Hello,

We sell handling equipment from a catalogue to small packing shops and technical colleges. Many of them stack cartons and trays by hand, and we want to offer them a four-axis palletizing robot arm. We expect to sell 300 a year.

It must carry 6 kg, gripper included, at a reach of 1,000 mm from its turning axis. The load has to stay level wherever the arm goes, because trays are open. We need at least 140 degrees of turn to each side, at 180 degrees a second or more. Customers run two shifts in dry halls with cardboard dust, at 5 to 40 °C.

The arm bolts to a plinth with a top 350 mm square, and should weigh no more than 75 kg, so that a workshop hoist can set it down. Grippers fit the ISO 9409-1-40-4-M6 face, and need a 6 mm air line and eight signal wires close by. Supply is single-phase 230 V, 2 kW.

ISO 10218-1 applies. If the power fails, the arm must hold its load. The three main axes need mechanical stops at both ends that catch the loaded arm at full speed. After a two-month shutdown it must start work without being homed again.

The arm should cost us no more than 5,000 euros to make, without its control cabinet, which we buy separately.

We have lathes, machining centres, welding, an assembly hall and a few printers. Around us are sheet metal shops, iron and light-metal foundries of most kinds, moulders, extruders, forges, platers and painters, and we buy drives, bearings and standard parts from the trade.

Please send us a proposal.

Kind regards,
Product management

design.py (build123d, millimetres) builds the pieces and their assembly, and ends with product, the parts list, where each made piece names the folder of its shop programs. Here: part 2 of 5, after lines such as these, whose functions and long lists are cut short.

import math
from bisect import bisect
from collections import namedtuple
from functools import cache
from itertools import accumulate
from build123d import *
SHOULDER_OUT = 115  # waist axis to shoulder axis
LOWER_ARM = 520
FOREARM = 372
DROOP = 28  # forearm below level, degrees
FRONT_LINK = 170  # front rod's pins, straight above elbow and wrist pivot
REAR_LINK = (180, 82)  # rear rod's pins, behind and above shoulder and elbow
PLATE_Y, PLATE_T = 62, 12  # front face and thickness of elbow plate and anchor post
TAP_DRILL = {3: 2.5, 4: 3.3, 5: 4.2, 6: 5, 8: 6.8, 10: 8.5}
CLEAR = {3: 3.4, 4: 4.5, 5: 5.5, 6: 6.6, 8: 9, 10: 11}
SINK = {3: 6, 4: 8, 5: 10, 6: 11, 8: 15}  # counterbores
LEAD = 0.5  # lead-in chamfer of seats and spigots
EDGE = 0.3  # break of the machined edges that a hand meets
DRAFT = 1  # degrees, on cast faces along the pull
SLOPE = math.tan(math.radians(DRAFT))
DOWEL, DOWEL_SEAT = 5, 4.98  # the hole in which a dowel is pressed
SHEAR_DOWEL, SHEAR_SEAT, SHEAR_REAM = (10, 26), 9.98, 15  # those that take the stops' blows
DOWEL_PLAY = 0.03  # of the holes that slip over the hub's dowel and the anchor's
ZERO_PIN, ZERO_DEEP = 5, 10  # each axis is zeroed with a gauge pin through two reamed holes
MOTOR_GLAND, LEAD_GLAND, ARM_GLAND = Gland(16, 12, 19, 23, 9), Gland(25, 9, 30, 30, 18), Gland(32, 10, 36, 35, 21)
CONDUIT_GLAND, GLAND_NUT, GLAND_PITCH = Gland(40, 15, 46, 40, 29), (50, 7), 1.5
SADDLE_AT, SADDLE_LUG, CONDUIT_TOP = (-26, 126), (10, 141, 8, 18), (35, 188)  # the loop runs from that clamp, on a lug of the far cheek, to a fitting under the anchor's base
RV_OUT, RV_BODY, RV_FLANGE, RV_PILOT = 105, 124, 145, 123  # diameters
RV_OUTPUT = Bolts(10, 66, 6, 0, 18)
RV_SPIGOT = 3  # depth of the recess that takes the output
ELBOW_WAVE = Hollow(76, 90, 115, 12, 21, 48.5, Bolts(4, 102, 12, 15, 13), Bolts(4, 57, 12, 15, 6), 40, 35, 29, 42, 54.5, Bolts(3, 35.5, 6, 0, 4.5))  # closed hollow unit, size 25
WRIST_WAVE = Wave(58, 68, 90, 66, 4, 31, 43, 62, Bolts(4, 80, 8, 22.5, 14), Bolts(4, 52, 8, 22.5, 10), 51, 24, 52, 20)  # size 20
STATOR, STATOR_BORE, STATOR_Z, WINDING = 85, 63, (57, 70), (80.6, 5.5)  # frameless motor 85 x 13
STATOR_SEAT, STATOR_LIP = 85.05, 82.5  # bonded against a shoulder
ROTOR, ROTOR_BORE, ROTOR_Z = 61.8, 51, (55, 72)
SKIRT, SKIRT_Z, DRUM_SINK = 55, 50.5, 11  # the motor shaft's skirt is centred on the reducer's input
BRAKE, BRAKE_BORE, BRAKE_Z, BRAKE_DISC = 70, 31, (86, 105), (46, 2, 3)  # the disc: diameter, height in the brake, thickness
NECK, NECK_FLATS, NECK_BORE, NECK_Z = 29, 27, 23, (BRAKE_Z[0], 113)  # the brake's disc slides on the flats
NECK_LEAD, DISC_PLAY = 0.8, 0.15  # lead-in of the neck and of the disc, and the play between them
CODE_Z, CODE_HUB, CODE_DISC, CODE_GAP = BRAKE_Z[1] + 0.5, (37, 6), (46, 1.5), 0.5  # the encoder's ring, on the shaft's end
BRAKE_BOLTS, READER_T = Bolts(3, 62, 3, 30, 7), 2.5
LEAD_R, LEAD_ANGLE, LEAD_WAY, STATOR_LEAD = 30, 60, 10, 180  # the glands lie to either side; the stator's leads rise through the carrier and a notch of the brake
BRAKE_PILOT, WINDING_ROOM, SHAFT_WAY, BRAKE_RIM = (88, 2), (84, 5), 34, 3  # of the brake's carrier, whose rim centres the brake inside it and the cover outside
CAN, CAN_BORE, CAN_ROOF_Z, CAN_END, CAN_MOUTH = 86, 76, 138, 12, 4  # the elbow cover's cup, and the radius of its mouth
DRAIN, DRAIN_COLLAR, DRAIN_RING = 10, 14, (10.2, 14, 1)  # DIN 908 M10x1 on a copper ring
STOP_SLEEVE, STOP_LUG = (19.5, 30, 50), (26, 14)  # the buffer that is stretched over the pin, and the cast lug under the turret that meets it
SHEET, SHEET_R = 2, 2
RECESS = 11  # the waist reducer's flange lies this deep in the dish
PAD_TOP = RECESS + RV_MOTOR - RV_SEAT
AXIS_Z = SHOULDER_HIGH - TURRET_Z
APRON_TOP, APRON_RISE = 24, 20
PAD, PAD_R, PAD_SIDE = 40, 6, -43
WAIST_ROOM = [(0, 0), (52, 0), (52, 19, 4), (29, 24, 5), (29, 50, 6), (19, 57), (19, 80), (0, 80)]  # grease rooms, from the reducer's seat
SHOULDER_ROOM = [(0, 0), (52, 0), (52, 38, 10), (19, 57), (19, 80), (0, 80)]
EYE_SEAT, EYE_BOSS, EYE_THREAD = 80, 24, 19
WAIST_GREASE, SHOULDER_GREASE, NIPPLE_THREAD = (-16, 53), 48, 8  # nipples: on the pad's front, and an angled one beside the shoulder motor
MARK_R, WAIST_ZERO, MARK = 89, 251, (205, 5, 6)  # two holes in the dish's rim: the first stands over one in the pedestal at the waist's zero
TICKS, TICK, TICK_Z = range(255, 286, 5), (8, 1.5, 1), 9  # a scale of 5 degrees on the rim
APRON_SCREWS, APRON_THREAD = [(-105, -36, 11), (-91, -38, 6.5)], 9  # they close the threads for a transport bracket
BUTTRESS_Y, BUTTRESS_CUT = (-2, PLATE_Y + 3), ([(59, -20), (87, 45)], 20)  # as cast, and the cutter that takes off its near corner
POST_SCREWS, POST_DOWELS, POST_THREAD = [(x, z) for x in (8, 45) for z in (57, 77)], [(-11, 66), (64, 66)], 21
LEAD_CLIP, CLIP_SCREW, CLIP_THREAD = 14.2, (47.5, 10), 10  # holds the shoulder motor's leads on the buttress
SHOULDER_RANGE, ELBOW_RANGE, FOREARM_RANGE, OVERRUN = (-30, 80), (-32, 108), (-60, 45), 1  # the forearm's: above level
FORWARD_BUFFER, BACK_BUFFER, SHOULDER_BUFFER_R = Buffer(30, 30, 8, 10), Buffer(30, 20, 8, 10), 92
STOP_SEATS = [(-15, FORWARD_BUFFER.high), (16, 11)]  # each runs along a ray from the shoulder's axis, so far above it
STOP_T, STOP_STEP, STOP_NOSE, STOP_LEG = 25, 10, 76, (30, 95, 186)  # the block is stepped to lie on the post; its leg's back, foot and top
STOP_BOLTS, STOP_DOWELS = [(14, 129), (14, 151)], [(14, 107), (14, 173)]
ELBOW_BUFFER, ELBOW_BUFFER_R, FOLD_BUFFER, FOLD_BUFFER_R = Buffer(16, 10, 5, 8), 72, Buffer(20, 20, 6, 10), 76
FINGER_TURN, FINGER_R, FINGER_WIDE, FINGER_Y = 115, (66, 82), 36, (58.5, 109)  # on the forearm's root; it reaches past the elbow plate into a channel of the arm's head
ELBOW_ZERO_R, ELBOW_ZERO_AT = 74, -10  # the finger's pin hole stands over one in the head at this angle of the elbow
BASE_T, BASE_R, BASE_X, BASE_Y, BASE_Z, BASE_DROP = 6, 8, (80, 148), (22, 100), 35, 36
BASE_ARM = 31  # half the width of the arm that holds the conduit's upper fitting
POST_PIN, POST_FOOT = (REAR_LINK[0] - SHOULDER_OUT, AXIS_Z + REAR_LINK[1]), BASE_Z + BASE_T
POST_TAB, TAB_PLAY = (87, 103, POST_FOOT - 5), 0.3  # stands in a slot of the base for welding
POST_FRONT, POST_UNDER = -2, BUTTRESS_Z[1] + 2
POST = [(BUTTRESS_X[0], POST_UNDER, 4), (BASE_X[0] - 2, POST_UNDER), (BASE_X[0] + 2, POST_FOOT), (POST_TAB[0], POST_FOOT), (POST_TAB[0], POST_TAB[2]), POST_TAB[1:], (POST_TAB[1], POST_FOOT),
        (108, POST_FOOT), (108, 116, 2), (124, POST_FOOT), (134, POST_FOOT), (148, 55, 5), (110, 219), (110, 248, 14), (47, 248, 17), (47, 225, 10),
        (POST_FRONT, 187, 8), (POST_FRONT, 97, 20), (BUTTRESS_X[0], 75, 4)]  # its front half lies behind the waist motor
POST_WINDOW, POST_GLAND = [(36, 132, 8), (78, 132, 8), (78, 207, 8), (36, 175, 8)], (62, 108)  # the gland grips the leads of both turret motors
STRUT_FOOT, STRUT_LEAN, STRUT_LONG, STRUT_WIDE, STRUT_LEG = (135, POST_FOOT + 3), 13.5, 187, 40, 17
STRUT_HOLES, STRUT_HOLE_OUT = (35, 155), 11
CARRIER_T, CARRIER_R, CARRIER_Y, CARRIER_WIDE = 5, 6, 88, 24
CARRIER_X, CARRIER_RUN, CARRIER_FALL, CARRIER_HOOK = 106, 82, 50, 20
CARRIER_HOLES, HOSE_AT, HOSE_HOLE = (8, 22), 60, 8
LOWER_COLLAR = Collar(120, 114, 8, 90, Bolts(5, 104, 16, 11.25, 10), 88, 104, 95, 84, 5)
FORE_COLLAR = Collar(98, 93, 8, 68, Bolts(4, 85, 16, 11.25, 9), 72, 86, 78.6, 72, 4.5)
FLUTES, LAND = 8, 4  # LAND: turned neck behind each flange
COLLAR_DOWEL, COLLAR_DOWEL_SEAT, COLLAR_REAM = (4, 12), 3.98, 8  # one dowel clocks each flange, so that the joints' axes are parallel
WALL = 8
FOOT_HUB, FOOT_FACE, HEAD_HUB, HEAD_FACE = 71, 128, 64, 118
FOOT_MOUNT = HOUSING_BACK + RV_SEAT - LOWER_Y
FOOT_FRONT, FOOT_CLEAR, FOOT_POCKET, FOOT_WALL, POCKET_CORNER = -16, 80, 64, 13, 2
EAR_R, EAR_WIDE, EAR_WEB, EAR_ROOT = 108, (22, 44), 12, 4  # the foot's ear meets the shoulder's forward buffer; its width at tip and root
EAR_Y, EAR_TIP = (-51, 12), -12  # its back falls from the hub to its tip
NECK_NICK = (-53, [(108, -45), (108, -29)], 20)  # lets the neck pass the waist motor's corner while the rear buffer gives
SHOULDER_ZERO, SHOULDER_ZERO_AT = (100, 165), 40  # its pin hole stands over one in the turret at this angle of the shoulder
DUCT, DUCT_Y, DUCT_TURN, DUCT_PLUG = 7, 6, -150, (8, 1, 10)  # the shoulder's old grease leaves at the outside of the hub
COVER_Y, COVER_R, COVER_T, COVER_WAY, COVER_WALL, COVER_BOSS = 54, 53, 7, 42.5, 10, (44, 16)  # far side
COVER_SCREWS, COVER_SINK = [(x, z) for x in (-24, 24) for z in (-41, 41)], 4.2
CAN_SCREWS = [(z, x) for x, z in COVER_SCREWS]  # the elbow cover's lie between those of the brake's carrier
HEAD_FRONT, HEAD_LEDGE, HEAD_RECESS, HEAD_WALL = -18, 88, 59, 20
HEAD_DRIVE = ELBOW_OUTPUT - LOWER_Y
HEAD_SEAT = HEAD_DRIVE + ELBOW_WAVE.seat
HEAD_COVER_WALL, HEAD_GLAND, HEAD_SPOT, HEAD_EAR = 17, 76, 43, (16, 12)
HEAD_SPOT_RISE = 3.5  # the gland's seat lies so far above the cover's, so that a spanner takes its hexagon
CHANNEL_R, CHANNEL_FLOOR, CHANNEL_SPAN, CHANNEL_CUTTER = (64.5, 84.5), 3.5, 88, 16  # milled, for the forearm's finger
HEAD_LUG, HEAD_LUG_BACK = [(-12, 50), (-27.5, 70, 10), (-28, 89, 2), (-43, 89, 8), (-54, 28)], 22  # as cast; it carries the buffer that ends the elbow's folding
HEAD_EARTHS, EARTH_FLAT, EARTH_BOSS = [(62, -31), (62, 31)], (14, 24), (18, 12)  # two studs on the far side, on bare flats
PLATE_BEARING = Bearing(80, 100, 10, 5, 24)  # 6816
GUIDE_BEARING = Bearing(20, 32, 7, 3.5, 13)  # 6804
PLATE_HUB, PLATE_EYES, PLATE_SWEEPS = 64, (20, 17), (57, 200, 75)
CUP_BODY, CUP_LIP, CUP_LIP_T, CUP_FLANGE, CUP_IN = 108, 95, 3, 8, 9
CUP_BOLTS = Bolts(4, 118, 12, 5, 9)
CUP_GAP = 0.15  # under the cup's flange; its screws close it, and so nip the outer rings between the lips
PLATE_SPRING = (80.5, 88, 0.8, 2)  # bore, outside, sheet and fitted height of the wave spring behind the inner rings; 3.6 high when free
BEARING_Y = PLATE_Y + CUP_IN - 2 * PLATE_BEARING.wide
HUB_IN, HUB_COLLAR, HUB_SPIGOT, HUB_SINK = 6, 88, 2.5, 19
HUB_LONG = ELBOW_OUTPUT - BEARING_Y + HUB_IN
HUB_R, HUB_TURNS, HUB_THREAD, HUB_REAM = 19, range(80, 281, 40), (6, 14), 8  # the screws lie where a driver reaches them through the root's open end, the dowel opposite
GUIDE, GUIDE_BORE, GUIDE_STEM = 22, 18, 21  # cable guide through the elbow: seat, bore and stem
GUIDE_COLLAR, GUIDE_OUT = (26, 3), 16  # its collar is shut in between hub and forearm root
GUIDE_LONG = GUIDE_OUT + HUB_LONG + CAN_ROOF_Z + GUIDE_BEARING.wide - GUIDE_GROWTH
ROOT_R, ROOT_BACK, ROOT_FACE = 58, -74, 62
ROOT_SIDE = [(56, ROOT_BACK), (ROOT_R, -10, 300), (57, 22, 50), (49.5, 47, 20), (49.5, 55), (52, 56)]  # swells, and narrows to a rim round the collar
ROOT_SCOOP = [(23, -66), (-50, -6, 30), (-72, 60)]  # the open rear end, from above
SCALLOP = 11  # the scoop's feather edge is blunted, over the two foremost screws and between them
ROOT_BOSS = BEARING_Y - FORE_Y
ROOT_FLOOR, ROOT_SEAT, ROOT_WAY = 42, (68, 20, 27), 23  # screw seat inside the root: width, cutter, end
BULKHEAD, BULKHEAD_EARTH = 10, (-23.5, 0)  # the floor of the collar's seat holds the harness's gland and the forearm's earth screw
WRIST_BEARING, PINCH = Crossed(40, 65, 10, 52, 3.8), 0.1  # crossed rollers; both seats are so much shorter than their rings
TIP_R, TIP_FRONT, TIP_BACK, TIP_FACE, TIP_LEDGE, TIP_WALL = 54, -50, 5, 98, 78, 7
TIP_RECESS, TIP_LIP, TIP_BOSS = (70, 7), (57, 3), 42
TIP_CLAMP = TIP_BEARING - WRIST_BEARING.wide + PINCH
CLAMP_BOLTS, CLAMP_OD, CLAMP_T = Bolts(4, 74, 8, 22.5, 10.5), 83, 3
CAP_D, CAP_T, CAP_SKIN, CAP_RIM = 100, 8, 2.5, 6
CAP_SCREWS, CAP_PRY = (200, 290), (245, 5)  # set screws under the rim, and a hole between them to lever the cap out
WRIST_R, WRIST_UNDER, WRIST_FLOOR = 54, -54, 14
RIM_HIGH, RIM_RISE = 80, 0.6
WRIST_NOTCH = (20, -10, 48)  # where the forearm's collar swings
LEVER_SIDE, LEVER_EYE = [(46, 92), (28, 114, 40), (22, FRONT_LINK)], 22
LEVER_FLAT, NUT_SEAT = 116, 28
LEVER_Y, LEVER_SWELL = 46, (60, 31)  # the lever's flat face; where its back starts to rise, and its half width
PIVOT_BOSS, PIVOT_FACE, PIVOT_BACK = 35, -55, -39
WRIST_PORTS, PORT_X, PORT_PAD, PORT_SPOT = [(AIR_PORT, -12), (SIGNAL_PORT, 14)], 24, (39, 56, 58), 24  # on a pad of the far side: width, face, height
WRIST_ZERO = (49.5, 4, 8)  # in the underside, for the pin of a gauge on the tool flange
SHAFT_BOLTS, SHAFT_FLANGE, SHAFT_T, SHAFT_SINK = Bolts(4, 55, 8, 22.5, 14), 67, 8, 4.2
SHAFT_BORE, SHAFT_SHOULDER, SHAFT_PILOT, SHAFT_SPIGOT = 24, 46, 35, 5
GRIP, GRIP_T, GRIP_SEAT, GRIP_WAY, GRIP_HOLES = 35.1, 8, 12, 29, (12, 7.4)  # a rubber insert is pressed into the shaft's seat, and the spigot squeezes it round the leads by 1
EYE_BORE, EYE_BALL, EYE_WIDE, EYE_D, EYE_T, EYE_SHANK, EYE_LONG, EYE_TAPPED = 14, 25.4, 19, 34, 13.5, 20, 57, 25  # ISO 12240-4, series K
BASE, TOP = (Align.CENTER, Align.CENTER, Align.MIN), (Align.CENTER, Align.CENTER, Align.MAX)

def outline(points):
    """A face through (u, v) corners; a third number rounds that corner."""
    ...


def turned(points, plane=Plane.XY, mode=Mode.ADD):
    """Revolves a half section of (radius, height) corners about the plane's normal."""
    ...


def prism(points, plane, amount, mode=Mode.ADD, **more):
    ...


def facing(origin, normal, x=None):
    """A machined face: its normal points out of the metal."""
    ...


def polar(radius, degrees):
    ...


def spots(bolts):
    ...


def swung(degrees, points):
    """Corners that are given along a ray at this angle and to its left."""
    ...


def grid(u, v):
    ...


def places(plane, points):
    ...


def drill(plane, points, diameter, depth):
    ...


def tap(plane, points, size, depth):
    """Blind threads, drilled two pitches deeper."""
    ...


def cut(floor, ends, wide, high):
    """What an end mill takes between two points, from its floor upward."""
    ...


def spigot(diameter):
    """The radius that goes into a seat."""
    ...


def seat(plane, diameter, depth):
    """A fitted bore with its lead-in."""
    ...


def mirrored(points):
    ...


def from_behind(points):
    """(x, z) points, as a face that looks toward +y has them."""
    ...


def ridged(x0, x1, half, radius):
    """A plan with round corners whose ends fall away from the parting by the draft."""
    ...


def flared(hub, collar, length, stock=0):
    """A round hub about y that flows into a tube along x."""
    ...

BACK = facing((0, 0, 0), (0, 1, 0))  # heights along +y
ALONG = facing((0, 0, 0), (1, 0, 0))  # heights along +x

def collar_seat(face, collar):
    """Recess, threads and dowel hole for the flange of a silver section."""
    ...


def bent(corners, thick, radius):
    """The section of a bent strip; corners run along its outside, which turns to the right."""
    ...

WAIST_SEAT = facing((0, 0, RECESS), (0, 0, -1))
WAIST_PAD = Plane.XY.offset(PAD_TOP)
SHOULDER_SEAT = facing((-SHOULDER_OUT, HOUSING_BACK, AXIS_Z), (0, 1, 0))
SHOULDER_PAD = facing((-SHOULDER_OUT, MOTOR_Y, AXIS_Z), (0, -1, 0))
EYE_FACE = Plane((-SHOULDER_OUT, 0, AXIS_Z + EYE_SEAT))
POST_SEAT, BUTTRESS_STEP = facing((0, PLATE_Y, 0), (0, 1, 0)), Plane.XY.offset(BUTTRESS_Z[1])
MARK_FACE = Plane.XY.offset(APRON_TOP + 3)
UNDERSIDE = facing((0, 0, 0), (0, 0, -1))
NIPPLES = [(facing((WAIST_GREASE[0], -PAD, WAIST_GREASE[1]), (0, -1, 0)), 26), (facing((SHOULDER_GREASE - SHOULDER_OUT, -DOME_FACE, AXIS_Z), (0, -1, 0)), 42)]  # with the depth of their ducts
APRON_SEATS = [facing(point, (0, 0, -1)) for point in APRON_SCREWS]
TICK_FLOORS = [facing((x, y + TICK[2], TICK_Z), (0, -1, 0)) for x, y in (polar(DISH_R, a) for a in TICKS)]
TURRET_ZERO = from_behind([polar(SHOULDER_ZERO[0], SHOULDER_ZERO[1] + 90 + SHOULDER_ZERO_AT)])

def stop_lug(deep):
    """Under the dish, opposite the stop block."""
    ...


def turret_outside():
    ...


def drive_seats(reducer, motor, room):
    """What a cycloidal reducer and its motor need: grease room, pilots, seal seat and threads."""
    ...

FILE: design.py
@cache
def make_turret():
    with BuildPart() as turret:
        add([turret_outside(), stop_lug(STOP_LUG[1])])
        prism([(-40, PLATE_Y), (100, PLATE_Y), (100, 90), (-40, 90)], BUTTRESS_STEP, PAD_TOP, Mode.SUBTRACT)
        cut(BUTTRESS_STEP, *BUTTRESS_CUT, PAD_TOP)
        prism([(PAD_SIDE, -70), (90, -70), (90, 70), (PAD_SIDE, 70)], WAIST_PAD, 100, Mode.SUBTRACT)
        drill(UNDERSIDE.offset(STOP_LUG[1]), [(0, 0)], RV_FLANGE + 2, STOP_LUG[1] + RECESS)
        drive_seats(WAIST_SEAT, WAIST_PAD, WAIST_ROOM)
        drive_seats(SHOULDER_SEAT, SHOULDER_PAD, SHOULDER_ROOM)
        tap(EYE_FACE, [(0, 0)], 10, EYE_THREAD)
        for face in APRON_SEATS:
            drill(face.offset(8), [(0, 0)], SINK[5], 8)
            tap(face, [(0, 0)], 5, APRON_THREAD)
        tap(POST_SEAT, from_behind(POST_SCREWS), 10, POST_THREAD)
        drill(POST_SEAT, from_behind(POST_DOWELS), SHEAR_SEAT, SHEAR_REAM)
        tap(WAIST_PAD, [CLIP_SCREW], 5, CLIP_THREAD)
        drill(MARK_FACE, [polar(MARK_R, WAIST_ZERO)], ZERO_PIN, APRON_TOP + 3)
        drill(SHOULDER_SEAT, TURRET_ZERO, ZERO_PIN, ZERO_DEEP)
        turn, d, deep = MARK
        turned([(0, 0), (d / 2, 0), (d / 2, -deep), (0, -deep - 0.3 * d)], Plane(*places(MARK_FACE, [polar(MARK_R, turn)])), Mode.SUBTRACT)
        with BuildSketch(*TICK_FLOORS):
            SlotOverall(*TICK[:2], rotation=90)
        extrude(amount=3, mode=Mode.SUBTRACT)
        for face, duct in NIPPLES:
            drill(face, [(0, 0)], 6, NIPPLE_THREAD)
            drill(face, [(0, 0)], TAP_DRILL[6], duct)
    return turret.part


def on_seat(seat, along):
    """A point of one of the stop's two seats."""
    turn, above = seat
    (x, z), = swung(turn, [(along, above)])
    return x - SHOULDER_OUT, z + AXIS_Z


def stop_outline():
    """The shoulder's stop: a nose between its two buffers, and the leg that is bolted to the post."""
    (under, over), (back, foot, top) = STOP_SEATS, STOP_LEG
    noses = [on_seat(seat, math.sqrt(STOP_NOSE**2 - seat[1] ** 2)) for seat in STOP_SEATS]
    corner, far = (on_seat(seat, SHOULDER_BUFFER_R + FORWARD_BUFFER.d / 2 + 3) for seat in (under, over))
    return [(*noses[0], 1), (*corner, 2), (corner[0], foot, 4), (back, foot, 4), (back, top, 4), far, (*noses[1], 1)]


BUFFER_SEATS = [facing((*on_seat(seat, SHOULDER_BUFFER_R), STOP_T / 2), (*polar(1, seat[0] + way * 90), 0), (0, 0, 1)) for seat, way in zip(STOP_SEATS, (-1, 1))]
STOP_LAP, STOP_SHOULDER = facing((0, 0, STOP_STEP), (0, 0, -1)), POST_FRONT - 1


@cache
def make_shoulder_stop():
    """Its back lies on z = 0."""
    with BuildPart() as stop:
        prism(stop_outline(), Plane.XY, STOP_T)
        with Locations((STOP_SHOULDER, AXIS_Z, 0)):
            Box(2 * STOP_LEG[0], AXIS_Z, STOP_STEP, align=(Align.MIN, Align.CENTER, Align.MIN), mode=Mode.SUBTRACT)
        drill(STOP_LAP, from_behind(STOP_BOLTS), 10, STOP_T)
        drill(STOP_LAP, from_behind(STOP_DOWELS), SHEAR_SEAT, STOP_T)
        for place in BUFFER_SEATS:
            tap(place, [(0, 0)], FORWARD_BUFFER.stud, FORWARD_BUFFER.reach + 2)
    return stop.part


def anchor_base_plan(end):
    (x, y), (near, far), front, arm = CONDUIT_TOP, BASE_Y, BASE_X[0], BASE_ARM
    return [(front, near, 4), (end, near), (end, far), (CARRIER_X, far, 10), (x + arm, y + arm / 2, 20), (x + arm / 2, y + arm, 15), (x - arm, y + arm, 28), (x - arm, y - arm / 2, 30), (front - 14, far - 16, 10), (front, far - 16, 4)]


CARRIER_SCREWS = [(CARRIER_X + x, CARRIER_Y) for x in CARRIER_HOLES]
CONDUIT_SEAT = facing((*CONDUIT_TOP, 0), (0, 0, -1))
POST_SLOT = [(sum(POST_TAB[:2]) / 2 + u, PLATE_Y + PLATE_T / 2 + v) for u, v in grid(POST_TAB[1] - POST_TAB[0] + TAB_PLAY, PLATE_T + TAB_PLAY)]


@cache
def make_anchor_base():
    """It hangs on the post."""
    top, far = Plane.XY.offset(BASE_T), CONDUIT_TOP[1] + BASE_ARM
    with BuildPart() as base:
        prism(bent([(0, BASE_T), (BASE_X[1], BASE_T), (BASE_X[1], BASE_T - BASE_DROP)], BASE_T, BASE_R), Plane.XZ, -far - 1)
        prism(anchor_base_plan(BASE_X[1] + 5), Plane.XY, BASE_DROP, Mode.INTERSECT, both=True)
        prism(POST_SLOT, Plane.XY, BASE_T, Mode.SUBTRACT)
        drill(top, [CONDUIT_TOP], CONDUIT_GLAND.size + 0.5, BASE_T)
        drill(top, CARRIER_SCREWS, 5, BASE_T)
    return base.part


def strut_point(along, out=0):
    """A point on the post, measured along the strut and square to it."""
    a, b = polar(along, 90 + STRUT_LEAN), polar(out, STRUT_LEAN)
    return STRUT_FOOT[0] + a[0] + b[0], STRUT_FOOT[1] + a[1] + b[1]


STRUT_SCREWS = [strut_point(s, STRUT_HOLE_OUT) for s in STRUT_HOLES]


@cache
def make_anchor_post():
    face = Plane.XY.offset(PLATE_T)
    with BuildPart() as post:
        prism(POST, Plane.XY, PLATE_T)
        prism(POST_WINDOW, Plane.XY, PLATE_T, Mode.SUBTRACT)
        drill(face, [POST_PIN], EYE_BORE, PLATE_T)
        drill(face, POST_SCREWS + STOP_BOLTS, CLEAR[10], PLATE_T)
        drill(face, POST_DOWELS + STOP_DOWELS, SHEAR_DOWEL[0] + DOWEL_PLAY, PLATE_T)
        drill(face, [POST_GLAND], LEAD_GLAND.size, PLATE_T)
        drill(face, STRUT_SCREWS, 4, PLATE_T)
    return post.part


@cache
def make_anchor_strut():
    """A bright angle along y that stiffens the post's slanted leg."""
    with BuildPart() as strut:
        prism(bent([(STRUT_LEG, 0), (0, 0), (0, STRUT_WIDE)], SHEET, SHEET_R), Plane.XZ, -STRUT_LONG)
        drill(Plane.XY.offset(SHEET), [(STRUT_HOLE_OUT, s) for s in STRUT_HOLES], CLEAR[4], SHEET)
    return strut.part


@cache
def make_hose_carrier():
    knee = Vector(CARRIER_RUN, CARRIER_T)
    toe = knee + Vector(*polar(CARRIER_FALL, -45))
    corners = [(0, CARRIER_T), knee, toe, toe + Vector(*polar(CARRIER_HOOK, -135))]
    with BuildPart() as carrier:
        prism(bent([tuple(c)[:2] for c in corners], CARRIER_T, CARRIER_R), Plane.XZ, CARRIER_WIDE / 2, both=True)
        drill(Plane.XY.offset(CARRIER_T), [(x, 0) for x in CARRIER_HOLES], CLEAR[5], CARRIER_T)
        drill(Plane.XY.offset(CARRIER_T), [(HOSE_AT, 0)], HOSE_HOLE, CARRIER_T)
    return carrier.part


# ================================================================ lower arm
COVER_FACE = BACK.offset(COVER_Y)
HEAD_SPOT_FACE = COVER_FACE.offset(HEAD_SPOT_RISE)
FOOT_SEAT, FOOT_FLOOR = facing((0, FOOT_MOUNT - RV_SPIGOT, 0), (0, -1, 0)), BACK.offset(FOOT_WALL)


# Where the rays of the stop's seats lie, seen from the foot, when the arm leans forward or back on a buffer
FORWARD_STOP, BACK_STOP = (turn - 90 - limit - way * OVERRUN for (turn, _), limit, way in zip(STOP_SEATS, SHOULDER_RANGE[::-1], (1, -1)))
STOP_REACH = STOP_SEATS[1][1] + BACK_BUFFER.high
(EAR_X, EAR_Z), (EAR_U, EAR_W) = swung(FORWARD_STOP, [(SHOULDER_BUFFER_R, 0), (0, 1)])
EAR_SECTION = facing((EAR_X, FOOT_FRONT, EAR_Z), (EAR_X, 0, EAR_Z), (EAR_U, 0, EAR_W))
EAR_END, NICK_FLOOR = (facing((0, y, 0), (0, -1, 0)) for y in (EAR_Y[0], NECK_NICK[0]))
DUCT_X, DUCT_Z = polar(FOOT_HUB, DUCT_TURN)
DUCT_FACE = facing((DUCT_X, DUCT_Y, DUCT_Z), (DUCT_X, 0, DUCT_Z))
HEAD_ZERO = polar(ELBOW_ZERO_R, FINGER_TURN + DROOP - 90 - ELBOW_ZERO_AT)
# Where the root's finger lies, seen from the head, when the elbow folds onto its buffer
FOLD_STOP, FOLD_REACH = FINGER_TURN + DROOP - 90 - ELBOW_RANGE[0] + OVERRUN, FINGER_WIDE / 2 + FOLD_BUFFER.high
(FOLD_X, FOLD_Z), (FOLD_U, FOLD_W) = swung(FOLD_STOP, [(FOLD_BUFFER_R, FOLD_REACH), (0, -1)])
FOLD_SEAT = facing((FOLD_X, CHANNEL_FLOOR - FOLD_BUFFER.d / 2 - 1, FOLD_Z), (FOLD_U, 0, FOLD_W))
FOLD_CUT = swung(FOLD_STOP, [(u, FOLD_REACH - CHANNEL_CUTTER / 2) for u in (105, FOLD_BUFFER_R - FOLD_BUFFER.d / 2)])
CHANNEL = facing((0, CHANNEL_FLOOR, 0), (0, -1, 0))
EARTH_CUTS = [[(x, z), (x + EARTH_FLAT[1], z)] for x, z in HEAD_EARTHS]


def arm_room(hub, face, solid, wall):
    """The cored room of a lower arm casting; solid is the half section that stays round the reducer, wall that under the cover."""
    with BuildPart() as room:
        add(flared(hub - WALL, LOWER_COLLAR.outer / 2 - WALL, face - 26))
        turned(solid, BACK, Mode.SUBTRACT)
        turned([(0, COVER_Y - wall), (COVER_R + 2, COVER_Y - wall), (COVER_R + 14, COVER_Y + 2), (0, COVER_Y + 2)], BACK, Mode.SUBTRACT)
        with Locations(ALONG.offset(face - 30)):
            Cylinder(LOWER_COLLAR.bore / 2, 35, align=BASE)
    return room.part


def neck_stop(wall=0):
    """Cuts the face on the foot's neck that meets the rear buffer."""
    side = STOP_REACH + wall
    prism(swung(BACK_STOP, [(60, side), (130, side), (130, -20), (60, -20)]), Plane.XZ.offset(-FOOT_FRONT - wall), 50, Mode.SUBTRACT)


def foot_room():
    side, floor = FOOT_POCKET + WALL, FOOT_FRONT + WALL
    with BuildPart() as room:
        add(arm_room(FOOT_HUB, FOOT_FACE, [(0, -65), (FOOT_CLEAR + WALL, -65), (FOOT_CLEAR + WALL, floor, 5), (side, floor, 4), (side, FOOT_WALL + 2, 8), (0, FOOT_WALL + 2)], COVER_WALL))
        neck_stop(WALL)
    return room.part


def foot_ear():
    """Stands on the parting, and reaches over the reducer to the forward buffer."""
    tip, root = EAR_WIDE
    with BuildPart() as ear:
        prism(swung(FORWARD_STOP, [(55, EAR_WEB), (EAR_R, EAR_WEB), (EAR_R, -tip), (45, -root)]), Plane.XZ, 60, both=True)
        prism(ridged(*EAR_Y, 55, 0.1), Plane.YZ, EAR_R, Mode.INTERSECT, both=True)
        turned([(0, EAR_Y[0] - 5), (EAR_R, EAR_Y[0] - 5), (EAR_R, EAR_TIP), (FOOT_CLEAR, EAR_Y[1] + 2), (0, EAR_Y[1] + 2)], BACK, Mode.INTERSECT)
    return ear.part


def foot_clearance(stock=0):
    """Room for the turret's housing and the stop, and the milled pocket for the reducer's case."""
    floor, pocket, (x, z) = FOOT_MOUNT - RV_SPIGOT - stock, FOOT_POCKET - stock, polar(FOOT_CLEAR, 35)
    with BuildPart() as clearance:
        turned([(0, -80), (FOOT_CLEAR, -80), (FOOT_CLEAR, FOOT_FRONT, EAR_ROOT), (pocket, FOOT_FRONT), (pocket, floor, POCKET_CORNER), (0, floor)], BACK)
        for side in (-1, 1):
            corner = [(x, side * z), (x - 8, side * (FOOT_HUB + 4)), (20, side * (FOOT_HUB + 4))]
            prism(corner, Plane.XZ.offset(-FOOT_FRONT), 50)
    return clearance.part


def cover_seat(way, wall):
    drill(COVER_FACE.offset(10), [(0, 0)], 2 * COVER_R + 1, 10)
    drill(COVER_FACE, [(0, 0)], way, wall + 1)
    drill(COVER_FACE, COVER_SCREWS, 4, wall + 1)


@cache
def make_arm_foot():
    plug, _, deep = DUCT_PLUG
    with BuildPart() as foot:
        add([flared(FOOT_HUB, LOWER_COLLAR.outer / 2, FOOT_FACE), foot_ear()])
        add(foot_clearance(), mode=Mode.SUBTRACT)
        neck_stop()
        prism([(0, 0, EAR_ROOT), (20, 0), (20, 50), (0, 50)], EAR_SECTION, 35, Mode.SUBTRACT, both=True)  # the ear's face
        cut(NICK_FLOOR, *NECK_NICK[1:], 10)
        add(foot_room(), mode=Mode.SUBTRACT)
        seat(FOOT_SEAT, RV_OUT, RV_SPIGOT)
        drill(FOOT_FLOOR.offset(3), [(0, 0)], 2 * COVER_WAY, 3)
        drill(FOOT_SEAT, spots(RV_OUTPUT), CLEAR[RV_OUTPUT.size], 22)
        drill(FOOT_SEAT, [(0, 0)], DRAIN, DUCT_Y + DUCT / 2 - FOOT_SEAT.origin.Y)
        drill(DUCT_FACE.offset(1), [(0, 0)], DUCT, FOOT_HUB - 1)
        drill(DUCT_FACE.offset(1), [(0, 0)], plug, deep + 1)
        drill(EAR_END.offset(1), [polar(*SHOULDER_ZERO)], ZERO_PIN, EAR_Y[1] - EAR_Y[0] + 2)
        cover_seat(2 * COVER_WAY, COVER_WALL)
        collar_seat(FOOT_FACE, LOWER_COLLAR)
    return foot.part


def head_room():
    with BuildPart() as room:
        add(arm_room(HEAD_HUB, HEAD_FACE, [(0, -65), (HEAD_RECESS + WALL, -65), (HEAD_RECESS + WALL, HEAD_WALL, 8), (0, HEAD_WALL)], HEAD_COVER_WALL))
        prism([(0, -65), (HEAD_LEDGE + WALL - 1, -65), (HEAD_LEDGE + WALL - 1, HEAD_FRONT + WALL, 10), (0, HEAD_FRONT + WALL)], Plane.XY, 70, Mode.SUBTRACT, both=True)
        turned([(0, -65), (CHANNEL_R[1] + WALL - 1, -65), (CHANNEL_R[1] + WALL - 1, CHANNEL_FLOOR + WALL - 1, 10), (0, CHANNEL_FLOOR + WALL - 1)], BACK, Mode.SUBTRACT)
        drill(COVER_FACE, [(HEAD_GLAND, 0)], HEAD_SPOT + 5, ARM_GLAND.reach)  # boss of the gland
        for ends in EARTH_CUTS:
            cut(COVER_FACE.offset(-EARTH_BOSS[1]), ends, EARTH_BOSS[0], EARTH_BOSS[1] + 5)
    return room.part


def standing(points, front, back):
    """A lug on the head's upper side, between two drafted faces."""
    with BuildPart() as lug:
        prism(points, Plane.XZ.offset(5 - front), front - back - 10)
        prism(ridged(front, back, 100, 0.1), Plane.YZ, HEAD_FACE, Mode.INTERSECT, both=True)
    return lug.part


def head_lugs():
    """The ear for the elbow's zero pin, which goes on into the root's finger, and the lug of the buffer."""
    (wide, thick), (x, z) = HEAD_EAR, HEAD_ZERO
    ear = [(x - wide, z - 20), (x + wide, z - 20), (x + wide / 2, z + 7, 4), (x - wide / 2, z + 7, 4)]
    return [standing(ear, CHANNEL_FLOOR - 3, CHANNEL_FLOOR + thick), standing(HEAD_LUG, HEAD_FRONT - 4, HEAD_LUG_BACK)]


HEAD_CLEARANCE = [(-80, -70), (HEAD_LEDGE, -70), (HEAD_LEDGE, HEAD_FRONT, 4), (-80, HEAD_FRONT)]  # for the elbow plate
HEAD_MOUNT = facing((0, HEAD_SEAT, 0), (0, -1, 0))
HEAD_FRONT_FACE = facing((0, HEAD_FRONT, 0), (0, -1, 0))
STATOR_MOUTH = facing((0, COVER_Y - HEAD_COVER_WALL, 0), (0, -1, 0))


@cache
def make_arm_head():
    with BuildPart() as head:
        add([flared(HEAD_HUB, LOWER_COLLAR.outer / 2, HEAD_FACE), *head_lugs()])
        prism(HEAD_CLEARANCE, Plane.XY, 95, Mode.SUBTRACT, both=True)
        add(head_room(), mode=Mode.SUBTRACT)
        drill(HEAD_MOUNT.offset(30), [(0, 0)], 2 * HEAD_RECESS, 30)
        seat(HEAD_MOUNT, ELBOW_WAVE.body, HEAD_WALL - HEAD_SEAT + 1)
        tap(HEAD_MOUNT, spots(ELBOW_WAVE.case), ELBOW_WAVE.case.size, ELBOW_WAVE.case.depth)
        seat(STATOR_MOUTH, STATOR_SEAT, STATOR_Z[1] - STATOR_Z[0])
        with BuildSketch(CHANNEL):
            SlotArc(CenterArc((0, 0), sum(CHANNEL_R) / 2, -CHANNEL_SPAN, 2 * CHANNEL_SPAN, mode=Mode.PRIVATE), CHANNEL_R[1] - CHANNEL_R[0])
        extrude(amount=30, mode=Mode.SUBTRACT)
        cut(CHANNEL, FOLD_CUT, CHANNEL_CUTTER, 30)
        drill(FOLD_SEAT, [(0, 0)], FOLD_BUFFER.stud, 20)
        drill(CHANNEL, [HEAD_ZERO], ZERO_PIN, HEAD_EAR[1] + 1)
        cover_seat(STATOR_LIP, HEAD_COVER_WALL)
        seat(COVER_FACE, *BRAKE_PILOT)
        drill(HEAD_SPOT_FACE.offset(10), [(HEAD_GLAND, 0)], HEAD_SPOT, 10)
        drill(HEAD_SPOT_FACE, [(HEAD_GLAND, 0)], ARM_GLAND.size, HEAD_SPOT_RISE + ARM_GLAND.reach + 1)
        for ends in EARTH_CUTS:
            cut(COVER_FACE, ends, EARTH_FLAT[0], 10)
        drill(COVER_FACE, HEAD_EARTHS, 5, EARTH_BOSS[1] + 1)
        collar_seat(HEAD_FACE, LOWER_COLLAR)
    return head.part


def cover_holes(points, thick=COVER_T):
    drill(Plane.XY.offset(thick), points, SINK[4], COVER_SINK)
    drill(Plane.XY.offset(thick), points, CLEAR[4], thick)


def shoulder_cover_section():
    r, (boss, high) = ARM_GLAND.size / 2, COVER_BOSS
    return [(r, 0), (COVER_R, 0), (COVER_R, COVER_T - 1), (COVER_R - 1, COVER_T), (boss / 2, COVER_T), (boss / 2, high - LEAD), (boss / 2 - LEAD, high), (r, high)]


@cache
def make_shoulder_cover():
    with BuildPart() as cover:
        turned(shoulder_cover_section())
        cover_holes(COVER_SCREWS)
    return cover.part


BRAKE_CARRIER_T = BRAKE_Z[0] - (COVER_Y - HEAD_DRIVE)  # from the head's seat to the brake's
CAN_ROOF = CAN_ROOF_Z - BRAKE_Z[0]
CAN_TOP = CAN_ROOF + CAN_END

LEADS = [polar(LEAD_R, way * LEAD_ANGLE) for way in (1, -1)]  # power, encoder
STATOR_WAY = [polar(LEAD_R, STATOR_LEAD)]


def brake_carrier_section():
    """From the pilot in the arm's head: the outside up to the rim, then the inside down."""
    pilot, deep, rim, top, brake, bore = spigot(BRAKE_PILOT[0]), BRAKE_PILOT[1] - 0.2, spigot(CAN_BORE), BRAKE_CARRIER_T + BRAKE_RIM, (BRAKE + 0.05) / 2, SHAFT_WAY / 2
    room, roof = WINDING_ROOM[0] / 2, WINDING_ROOM[1]
    outside = [(pilot - LEAD, -deep), (pilot, LEAD - deep), (pilot, 0), (COVER_R, 0), (COVER_R, BRAKE_CARRIER_T), (rim, BRAKE_CARRIER_T), (rim, top - LEAD), (rim - LEAD, top)]
    inside = [(brake + LEAD, top), (brake, top - LEAD), (brake, BRAKE_CARRIER_T), (bore, BRAKE_CARRIER_T), (bore, roof), (room, roof), (room, LEAD - deep), (room + LEAD, -deep)]
    return outside, inside


@cache
def make_brake_carrier():
    """It stays on the head, with the brake, the encoder and their sockets, when the cover comes off."""
    (outside, inside), top = brake_carrier_section(), Plane.XY.offset(BRAKE_CARRIER_T)
    with BuildPart() as carrier:
        turned(outside + inside)
        cover_holes(COVER_SCREWS, BRAKE_CARRIER_T)
        drill(top, CAN_SCREWS, 4, BRAKE_CARRIER_T)
        drill(top, spots(BRAKE_BOLTS), BRAKE_BOLTS.size, BRAKE_BOLTS.depth)
        drill(top, STATOR_WAY, LEAD_WAY, BRAKE_CARRIER_T)
    return carrier.part


def can_section():
    """From the seat on the brake's carrier: the outside up, then the inside down from the cables' mouth."""
    seat_r, shoulder, way, room = (GUIDE_BEARING.outer - 0.02) / 2, CAN_ROOF + GUIDE_BEARING.wide, GUIDE_BORE / 2, CAN_BORE / 2
    relief = seat_r - 2
    outside = [(COVER_R, 0), (COVER_R, COVER_T - 1), (COVER_R - 1, COVER_T), (CAN / 2, COVER_T), (CAN / 2, CAN_TOP - 1), (CAN / 2 - 1, CAN_TOP)]
    inside = [(way, CAN_TOP, CAN_MOUTH), (way, shoulder + LEAD), (relief, shoulder + LEAD), (relief, shoulder), (seat_r, shoulder), (seat_r, CAN_ROOF + LEAD), (seat_r + LEAD, CAN_ROOF), (room, CAN_ROOF), (room, LEAD), (room + LEAD, 0)]
    return outside, inside


@cache
def make_elbow_cover():
    """A cup that closes the motor's room, and carries the far end of the cable guide."""
    outside, inside = can_section()
    with BuildPart() as cover:
        turned(outside + inside)
        cover_holes(CAN_SCREWS)
        drill(Plane.XY.offset(CAN_TOP), LEADS, MOTOR_GLAND.size, CAN_END)
    return cover.part


def motor_shaft_section():
    """Heights as for the reducer: the outside from the skirt up, then the inside down. The end's chamfer leads the brake's disc onto the flats."""
    drum, neck, tip, bore, pilot, end = (ROTOR_BORE - 0.04) / 2, NECK / 2, (NECK_FLATS - 0.02) / 2, NECK_BORE / 2, ELBOW_WAVE.input / 2, NECK_Z[1]
    outside = [(SKIRT / 2, SKIRT_Z), (SKIRT / 2, ROTOR_Z[0]), (drum, ROTOR_Z[0]), (drum, ROTOR_Z[1] - LEAD), (drum - LEAD, ROTOR_Z[1]), (neck, ROTOR_Z[1]),
               (neck, CODE_Z - LEAD), (neck - LEAD, CODE_Z), (tip, CODE_Z), (tip, end - NECK_LEAD), (tip - NECK_LEAD, end)]
    inside = [(bore + LEAD, end), (bore, end - LEAD), (bore, ELBOW_WAVE.end), (pilot, ELBOW_WAVE.end), (pilot, SKIRT_Z + LEAD), (pilot + LEAD, SKIRT_Z)]
    return outside, inside


@cache
def make_elbow_motor_shaft():
    (outside, inside), bolts, shoulder = motor_shaft_section(), ELBOW_WAVE.rotor, Plane.XY.offset(ROTOR_Z[1])
    with BuildPart() as shaft:
        turned(outside + inside)
        drill(shoulder, spots(bolts), SINK[bolts.size], DRUM_SINK)
        drill(shoulder, spots(bolts), CLEAR[bolts.size], ROTOR_Z[1] - ELBOW_WAVE.end)
        with Locations(*[(way * (NECK_FLATS / 2 + 2), 0, NECK_Z[0]) for way in (1, -1)]):
            Box(4, NECK, NECK_Z[1] - NECK_Z[0], align=BASE, mode=Mode.SUBTRACT)
    return shaft.part


def section_length(collar):
    span = LOWER_ARM - FOOT_FACE - HEAD_FACE if collar is LOWER_COLLAR else FOREARM - ROOT_FACE - TIP_FACE
    return span + 2 * collar.deep


def barrel(length, end, belly):
    """A solid about x that swells from its ends to its middle."""
    with BuildSketch() as half:
        with BuildLine():
            ThreePointArc((-length / 2, end), (0, belly), (length / 2, end))
            Polyline((length / 2, end), (length / 2, 0), (-length / 2, 0), (-length / 2, end))
        make_face()
    revolve(half.sketch, Axis.X)


def flutes(collar, length, deeper=0):
    with BuildSketch(Plane.YZ) as circles:
        with PolarLocations((collar.flute + collar.cutter) / 2, FLUTES, 180 / FLUTES):
            Circle(collar.cutter / 2 + deeper)
    extrude(circles.sketch, length / 2, both=True, mode=Mode.SUBTRACT)


@cache
def section_outside(collar):
    """The swelling, fluted body between the two flanges."""
    long = section_length(collar) - 2 * collar.deep
    with BuildPart() as outside:
        barrel(long - 2 * LAND, collar.neck / 2, collar.belly / 2)
        with Locations(ALONG):
            Cylinder(collar.neck / 2, long)
        flutes(collar, long)
    return outside.part


def section_room(collar):
    """The core follows the swell and the flutes, so that the wall is even"""
    length, land = section_length(collar), collar.wall + 1
    with BuildPart() as room:
        barrel(length - 2 * (collar.deep + LAND), collar.neck / 2 - land, collar.belly / 2 - land)
        with Locations(ALONG):
            Cylinder(collar.neck / 2 - land, length)
        flutes(collar, length, collar.wall)
    return room.part


def section_holes(collar):
    """The bolt circle, turned so that a flute faces sideways in the arm."""
    return spots(collar.bolts._replace(start=collar.bolts.start - 180 / FLUTES))


def section_dowel(collar, way):
    return [polar(collar.bolts.pcd / 2, -way * 180 / FLUTES)]


def arm_section(collar):
    half, r = section_length(collar) / 2, spigot(collar.seat)
    with BuildPart() as section:
        add(section_outside(collar))
        for way in (1, -1):
            end = facing((way * half, 0, 0), (way, 0, 0))
            turned([(0, 0), (r - LEAD, 0), (r, -LEAD), (r, EDGE - collar.deep), (r - EDGE, -collar.deep), (0, -collar.deep)], end)
            drill(end, section_holes(collar), CLEAR[collar.bolts.size], collar.deep)
            drill(end, section_dowel(collar, way), COLLAR_DOWEL[0], collar.deep)
        add(section_room(collar), mode=Mode.SUBTRACT)
    return section.part


@cache
def make_lower_arm_section():
    return arm_section(LOWER_COLLAR)


@cache
def make_forearm_section():
    return arm_section(FORE_COLLAR)


# ================================================================ elbow
# Where the root's finger lies, seen from the plate, when the forearm is down or up on a buffer
PLATE_STOPS = [(FINGER_TURN + 180 - limit + way * OVERRUN, way) for limit, way in zip(FOREARM_RANGE, (1, -1))]
FINGER_REACH = FINGER_WIDE / 2 + ELBOW_BUFFER.high
PLATE_SEATS = [facing((*swung(turn, [(ELBOW_BUFFER_R, way * FINGER_REACH)])[0], PLATE_T / 2), (*polar(1, turn - way * 90), 0), (0, 0, 1)) for turn, way in PLATE_STOPS]


def plate_outline():
    """Three eyes, joined by hollow sweeps that touch them, and a tooth for each buffer."""
    eyes = [(Vector(0, 0), PLATE_HUB), (Vector(0, FRONT_LINK), PLATE_EYES[0]), (Vector(*REAR_LINK), PLATE_EYES[1])]
    sweeps = []
    for (a, ra), (b, rb), r in zip(eyes, eyes[1:] + eyes[:1], PLATE_SWEEPS):
        d = (b - a).length
        turn = math.degrees(math.acos(((ra + r) ** 2 + d * d - (rb + r) ** 2) / (2 * (ra + r) * d)))
        centre = a + (b - a).normalized().rotate(Axis.Z, turn) * (ra + r)
        sweeps.append((a + (centre - a).normalized() * ra, b + (centre - b).normalized() * rb, r))
    middle = sum((c for c, _ in eyes), Vector()) / 3
    with BuildSketch() as plate:
        with BuildLine():
            for (start, end, r), (after, _, _), (centre, radius) in zip(sweeps, sweeps[1:] + sweeps[:1], eyes[1:] + eyes[:1]):
                RadiusArc(start, end, -r)
                ThreePointArc(end, centre + (centre - middle).normalized() * radius, after)
        make_face()
        near, far = ELBOW_BUFFER_R - ELBOW_BUFFER.d / 2 - 3, ELBOW_BUFFER_R + ELBOW_BUFFER.d / 2
        for turn, way in PLATE_STOPS:
            face = way * FINGER_REACH
            add(outline(swung(turn, [(40, face), (far, face, 1), (far - 4, face + way * 18, 5), (30, face + way * 28)])))
        turn, _ = PLATE_STOPS[0]
        add(outline(swung(turn, [(near, -FINGER_REACH), (far + 10, -FINGER_REACH), (far + 10, FINGER_REACH), (near, FINGER_REACH)])), mode=Mode.SUBTRACT)
        Circle(PLATE_HUB)
    return plate.face() if plate.face().normal_at().Z > 0 else -plate.face()


PLATE_PINS = [(0, FRONT_LINK), REAR_LINK]


@cache
def make_elbow_plate():
    face = Plane.XY.offset(PLATE_T)
    with BuildPart() as plate:
        extrude(plate_outline(), PLATE_T)
        seat(face, CUP_BODY, CUP_IN)
        drill(face, [(0, 0)], CUP_LIP, PLATE_T)
        tap(face, spots(CUP_BOLTS), CUP_BOLTS.size, CUP_BOLTS.depth)
        for pin in PLATE_PINS:
            seat(Plane((*pin, PLATE_T)), EYE_BORE, PLATE_T)
        for place in PLATE_SEATS:
            tap(place, [(0, 0)], ELBOW_BUFFER.stud, ELBOW_BUFFER.reach + 2)
    return plate.part


def cup_section():
    """From the plate's face; the lip is in front."""
    body, bore, front = spigot(CUP_BODY), PLATE_BEARING.outer / 2, PLATE_Y - BEARING_Y
    end = 1 - CUP_IN
    return [(bore + LEAD, end), (body - LEAD, end), (body, end + LEAD), (body, CUP_GAP), (PLATE_HUB, CUP_GAP), (PLATE_HUB, CUP_FLANGE - 1), (PLATE_HUB - 1, CUP_FLANGE), (body, CUP_FLANGE), (body, front + CUP_LIP_T - 1), (body - 1, front + CUP_LIP_T), (CUP_LIP / 2, front + CUP_LIP_T), (CUP_LIP / 2, front), (bore, front), (bore, end + LEAD)]


@cache
def make_bearing_cup():
    with BuildPart() as cup:
        turned(cup_section())
        drill(Plane.XY.offset(CUP_FLANGE), spots(CUP_BOLTS), CLEAR[CUP_BOLTS.size], CUP_FLANGE)
    return cup.part


HUB_SCREWS, HUB_DOWEL = [polar(HUB_R, turn) for turn in HUB_TURNS], (HUB_R, 0)


def hub_outline():
    """From the reducer's output face toward the forearm: the outside, then the inside back."""
    r, s, way, shoulder = PLATE_BEARING.bore / 2, spigot(ELBOW_WAVE.centre), GUIDE / 2, HUB_LONG - HUB_IN - 2 * PLATE_BEARING.wide - PLATE_SPRING[3]
    recess, floor, shaft = GUIDE_COLLAR[0] / 2 + 0.25, HUB_LONG - GUIDE_COLLAR[1], ELBOW_WAVE.shaft / 2 + 0.75
    outside = [(s - LEAD, -HUB_SPIGOT), (s, LEAD - HUB_SPIGOT), (s, 0), (HUB_COLLAR / 2, 0), (HUB_COLLAR / 2, shoulder), (r, shoulder), (r, HUB_LONG - LEAD), (r - LEAD, HUB_LONG)]
    inside = [(recess + LEAD, HUB_LONG), (recess, HUB_LONG - LEAD), (recess, floor), (way + LEAD, floor), (way, floor - LEAD), (way, 2), (shaft, 2), (shaft, -HUB_SPIGOT)]
    return outside, inside


@cache
def make_elbow_hub():
    face, bolts, (outside, inside) = Plane.XY.offset(HUB_LONG), ELBOW_WAVE.output, hub_outline()
    with BuildPart() as hub:
        turned(outside + inside)
        drill(face, spots(bolts), SINK[bolts.size], HUB_SINK)
        drill(face, spots(bolts), CLEAR[bolts.size], HUB_LONG)
        tap(face, HUB_SCREWS, *HUB_THREAD)
        drill(face, [HUB_DOWEL], DOWEL_SEAT, HUB_REAM)
    return hub.part


def guide_section():
    """From the journal at the cover's end toward the forearm; both mouths are eased for the cables."""
    r, stem, journal, bore, (collar, thick) = (GUIDE - 0.1) / 2, GUIDE_STEM / 2, (GUIDE_BEARING.bore - 0.05) / 2, GUIDE_BORE / 2, GUIDE_COLLAR
    face, step = GUIDE_LONG - GUIDE_OUT, GUIDE_BEARING.wide + 1
    start = face - HUB_LONG
    return [(bore, 0.3), (bore + 0.3, 0), (journal - 0.3, 0), (journal, 0.3), (journal, step), (stem, step + LEAD), (stem, start), (r, start + LEAD), (r, face - thick), (collar / 2, face - thick),
            (collar / 2, face), (r, face), (r, GUIDE_LONG - LEAD), (r - LEAD, GUIDE_LONG), (bore + 1, GUIDE_LONG), (bore, GUIDE_LONG - 1)]


@cache
def make_cable_guide():
    with BuildPart() as guide:
        turned(guide_section())
    return guide.part


# ================================================================ forearm
ROOT_MOUNT = BACK.offset(ROOT_BOSS)
FINGER_END = BACK.offset(FINGER_Y[1])
FINGER_ZERO = from_behind([polar(ELBOW_ZERO_R, FINGER_TURN)])
SCALLOP_ENDS = [HUB_SCREWS[0], HUB_SCREWS[-1]]
BULKHEAD_FACE, ROOT_WALL = ALONG.offset(ROOT_FACE - FORE_COLLAR.deep), ROOT_FACE - FORE_COLLAR.deep - BULKHEAD


def finger_outline():
    (near, far), half = FINGER_R, FINGER_WIDE / 2
    return swung(FINGER_TURN, [(near - 2, -half, 1), (far - 1, -half, 1), (far, 0), (far - 1, half, 1), (near - 2, half, 1), (near, 0, 40)])


def root_web(top):
    """A gusset on the root's back that carries the finger; it stands on the parting."""
    (near, right, tip, left, *_), rise, high = finger_outline(), 34, FINGER_R[1] + 2
    with BuildPart() as web:
        prism([(near[0] + 5, 0), (near[0] + 3, near[1]), (right[0] + 2, right[1] + 3), (tip[0] - 1, tip[1] + 3), (left[0] - 3, left[1] + 1), (left[0] - 5, 0)], Plane.XZ.offset(-top), top)
        prism([(top, 0), (top - high * SLOPE * (top > FINGER_Y[0]), high), (FINGER_Y[0] - 12, high), (FINGER_Y[0] - 44, high - rise), (FINGER_Y[0] - 44, 0)], Plane.YZ, ROOT_BACK, Mode.INTERSECT)
    return web.part


def root_outside(stock=0):
    with BuildPart() as outside:
        turned([(0, ROOT_BACK), *ROOT_SIDE, (ROOT_SIDE[-1][0], ROOT_FACE + stock), (0, ROOT_FACE + stock)], ALONG)
        with Locations(ROOT_MOUNT):
            Cylinder(HUB_COLLAR / 2, 34, align=TOP)
    return outside.part


def root_room():
    with BuildPart() as room:
        turned([(0, ROOT_BACK - 1), (ROOT_R - WALL, ROOT_BACK - 1), (ROOT_R - WALL, 22, 10), (FORE_COLLAR.bore / 2, 38, 5), (FORE_COLLAR.bore / 2, ROOT_WALL, 3), (0, ROOT_WALL)], ALONG)
        split(bisect_by=BACK.offset(ROOT_FLOOR - 2), keep=Keep.BOTTOM)
    return room.part


def root_scoop():
    return [*ROOT_SCOOP, (ROOT_BACK - 20, ROOT_SCOOP[-1][1]), (ROOT_BACK - 20, ROOT_SCOOP[0][1])]


@cache
def make_forearm_root():
    wide, cutter, end = ROOT_SEAT
    with BuildPart() as root:
        add([root_outside(), root_web(FINGER_Y[0])])
        prism(finger_outline(), Plane.XZ.offset(-FINGER_Y[1]), FINGER_Y[1] - FINGER_Y[0])
        add(root_room(), mode=Mode.SUBTRACT)
        prism(root_scoop(), Plane.XY, ROOT_R + 5, Mode.SUBTRACT, both=True)
        with BuildSketch(ALONG.offset(end)):
            with Locations((ROOT_FLOOR - cutter / 2, 0)):
                SlotOverall(wide, cutter, rotation=90)
        extrude(amount=ROOT_BACK - end, mode=Mode.SUBTRACT)
        seat(ROOT_MOUNT, PLATE_BEARING.bore, HUB_IN)
        drill(ROOT_MOUNT, HUB_SCREWS, CLEAR[HUB_THREAD[0]], ROOT_BOSS - ROOT_FLOOR)
        cut(BACK.offset(-ROOT_R), SCALLOP_ENDS, SCALLOP, ROOT_R)
        drill(ROOT_MOUNT, [HUB_DOWEL], DOWEL + DOWEL_PLAY, ROOT_BOSS - ROOT_FLOOR)
        drill(BULKHEAD_FACE, [(0, 0)], LEAD_GLAND.size, BULKHEAD)
        drill(BULKHEAD_FACE, [BULKHEAD_EARTH], 5, BULKHEAD)
        drill(FINGER_END, FINGER_ZERO, ZERO_PIN, ZERO_DEEP)
        drill(ROOT_MOUNT, [(0, 0)], ROOT_WAY, ROOT_BOSS - ROOT_FLOOR)
        collar_seat(ROOT_FACE, FORE_COLLAR)
    return root.part


TIP_MOUTH, TIP_WRIST = facing((0, TIP_FRONT, 0), (0, -1, 0)), BACK.offset(TIP_BACK)
TIP_RING = facing((0, TIP_CLAMP, 0), (0, -1, 0))
TIP_CLEARANCE = [(-70, TIP_BACK), (TIP_LEDGE, TIP_BACK, 4), (TIP_LEDGE, 70), (-70, 70)]  # for the wrist housing
CAP_HOLES = [facing((x, TIP_FRONT + CAP_T / 2, z), (x, 0, z)) for x, z in (polar(TIP_R, a) for a in CAP_SCREWS)]
PRY_X, PRY_Z = polar(TIP_R, CAP_PRY[0])
PRY_HOLE = facing((PRY_X, TIP_FRONT + CAP_T + 1, PRY_Z), (PRY_X, 0, PRY_Z))


def tip_outside(stock=0):
    """A drum that flows into its collar."""
    with BuildPart() as outside:
        edge = 0 if stock else LEAD
        turned([(0, TIP_FRONT - stock), (TIP_R - edge, TIP_FRONT - stock), (TIP_R, TIP_FRONT + edge), (TIP_R, TIP_BACK + 8), (0, TIP_BACK + 8)], BACK)
        add(flared(TIP_R - 0.5, FORE_COLLAR.outer / 2, TIP_FACE, stock))
    return outside.part


def tip_room(stock=0, past=1):
    rim, neck, floor = TIP_R - TIP_WALL, FORE_COLLAR.outer / 2 - 6, TIP_BACK - 11
    with BuildPart() as room:
        turned([(0, 30), (neck, 30), (neck, 66, 6), (FORE_COLLAR.bore / 2, 74), (0, 74)], ALONG)
        split(bisect_by=BACK.offset(floor + 2), keep=Keep.BOTTOM)
        turned([(0, TIP_FRONT + CAP_T - 1), (rim, TIP_FRONT + CAP_T - 1), (rim, floor, 3), (0, floor)], BACK)
        turned([(0, TIP_CLAMP - stock), (TIP_BOSS, TIP_CLAMP - stock), (TIP_BOSS, TIP_BACK), (0, TIP_BACK)], BACK, Mode.SUBTRACT)
        with BuildPart():
            with Locations(ALONG.offset(60)):
                Cylinder(FORE_COLLAR.bore / 2 - 0.5, TIP_FACE + past - 60, align=BASE)
            prism([(0, floor + 1), (TIP_LEDGE + TIP_WALL, floor + 1, 10), (TIP_LEDGE + TIP_WALL, 70), (0, 70)], Plane.XY, 60, Mode.SUBTRACT, both=True)
    return room.part


@cache
def make_forearm_tip():
    with BuildPart() as tip:
        add(tip_outside())
        prism(TIP_CLEARANCE, Plane.XY, 70, Mode.SUBTRACT, both=True)
        add(tip_room(), mode=Mode.SUBTRACT)
        seat(TIP_MOUTH, CAP_D, CAP_T)
        seat(TIP_RING, WRIST_BEARING.outer, WRIST_BEARING.wide - PINCH)
        drill(TIP_WRIST, [(0, 0)], *TIP_RECESS)
        drill(TIP_WRIST, [(0, 0)], TIP_LIP[0], 20)
        tap(TIP_RING, spots(CLAMP_BOLTS), CLAMP_BOLTS.size, CLAMP_BOLTS.depth)
        for hole in CAP_HOLES:
            drill(hole.offset(1), [(0, 0)], 4, 7)
        drill(PRY_HOLE.offset(1), [(0, 0)], CAP_PRY[1], TIP_WALL + 2)
        collar_seat(TIP_FACE, FORE_COLLAR)
    return tip.part


@cache
def make_bearing_clamp():
    face = Plane.XY.offset(CLAMP_T)
    with BuildPart() as clamp:
        Cylinder(CLAMP_OD / 2, CLAMP_T, align=BASE)
        drill(face, [(0, 0)], TIP_LIP[0], CLAMP_T)
        drill(face, spots(CLAMP_BOLTS), CLEAR[CLAMP_BOLTS.size], CLAMP_T)
    return clamp.part


def cap_section():
    r = (CAP_D - 0.1) / 2
    return [(0, CAP_T - CAP_SKIN), (r - CAP_RIM, CAP_T - CAP_SKIN), (r - CAP_RIM, 0), (r - LEAD, 0), (r, LEAD), (r, CAP_T), (0, CAP_T)]


@cache
def make_wrist_cap():
    with BuildPart() as cap:
        turned(cap_section())
    return cap.part


# ================================================================ wrist
PIVOT = facing((0, PIVOT_FACE, 0), (0, -1, 0))
WRIST_SEAT = facing((0, 0, WRIST_UNDER), (0, 0, -1))
LEVER_FACE = facing((0, LEVER_Y, FRONT_LINK), (0, -1, 0))
LEVER_BACK = facing((0, LEVER_Y + PLATE_T, FRONT_LINK), (0, 1, 0))
PORT_FACE = BACK.offset(WRIST_R)


def wrist_cutaway():
    """What lies above the slanted rim and beside the lever."""
    far, top = WRIST_R + 10, FRONT_LINK + LEVER_EYE + 10
    with BuildPart() as cutaway:
        prism([(-far, RIM_HIGH - RIM_RISE * far), (far, RIM_HIGH + RIM_RISE * far), (far, top), (-far, top)], Plane.YZ, far, both=True)
        with BuildSketch(Plane.XZ.offset(-15)):
            add(outline(mirrored([(LEVER_SIDE[0][0], 60), *LEVER_SIDE])))
            with Locations((0, FRONT_LINK)):
                Circle(LEVER_EYE)
        extrude(amount=-far, mode=Mode.SUBTRACT)
        x, y, z = WRIST_NOTCH
        prism([(-far, z), (y, z, 8), (y, top), (-far, top)], Plane.YZ.offset(x), far - x)
    return cutaway.part


def wrist_room(top):
    with BuildPart() as room:
        turned([(0, WRIST_UNDER + WRIST_FLOOR), (WRIST_R - WALL, WRIST_UNDER + WRIST_FLOOR, 2), (WRIST_R - WALL, top), (0, top)])
        turned([(0, PIVOT_BACK), (PIVOT_BOSS, PIVOT_BACK, 3), (PIVOT_BOSS, PIVOT_FACE), (0, PIVOT_FACE)], BACK, Mode.SUBTRACT)
    return room.part


def wrist_outside(stock=0):
    with BuildPart() as outside:
        turned([(0, WRIST_UNDER - stock), (WRIST_R, WRIST_UNDER - stock), (WRIST_R, FRONT_LINK + LEVER_EYE + 5), (0, FRONT_LINK + LEVER_EYE + 5)])
        with Locations(PIVOT.offset(stock)):
            Cylinder(PIVOT_BOSS, 20 + stock, align=TOP)
        back, top = LEVER_Y + PLATE_T + 2, FRONT_LINK + LEVER_EYE + 5
        prism([(30, LEVER_SWELL[0]), (back, LEVER_FLAT, 40), (back, top), (30, top)], Plane.YZ, LEVER_SWELL[1], both=True, taper=DRAFT)
        wide, face, high = PORT_PAD
        prism([(20, -high / 2), (face, -high / 2, 3), (face, high / 2, 3), (20, high / 2)], Plane.YZ, wide, taper=DRAFT)
    return outside.part


@cache
def make_wrist_housing():
    case = WRIST_WAVE.case
    with BuildPart() as housing:
        add(wrist_outside())
        add(wrist_room(FRONT_LINK + 40), mode=Mode.SUBTRACT)
        add(wrist_cutaway(), mode=Mode.SUBTRACT)
        with Locations((0, LEVER_Y, LEVER_FLAT)):
            Box(100, 30, 80, align=(Align.CENTER, Align.MAX, Align.MIN), mode=Mode.SUBTRACT)  # clears the rod end
        drill(LEVER_FACE, [(0, 0)], EYE_BORE, PLATE_T)
        drill(LEVER_BACK.offset(3), [(0, 0)], NUT_SEAT, 3)
        seat(PIVOT, SHAFT_PILOT, GRIP_SEAT)
        drill(PIVOT, [(0, 0)], GRIP_WAY, 24)
        drill(PIVOT, spots(SHAFT_BOLTS), SHAFT_BOLTS.size, 24)
        seat(WRIST_SEAT, WRIST_WAVE.pilot, WRIST_FLOOR + 1)
        drill(WRIST_SEAT, spots(case), case.size, WRIST_FLOOR + 1)
        drill(WRIST_SEAT, [(0, -WRIST_ZERO[0])], *WRIST_ZERO[1:])
        for port, z in WRIST_PORTS:
            drill(PORT_FACE.offset(4), from_behind([(PORT_X, z)]), PORT_SPOT, 4)
            drill(PORT_FACE, from_behind([(PORT_X, z)]), port.size, 24)
    return housing.part
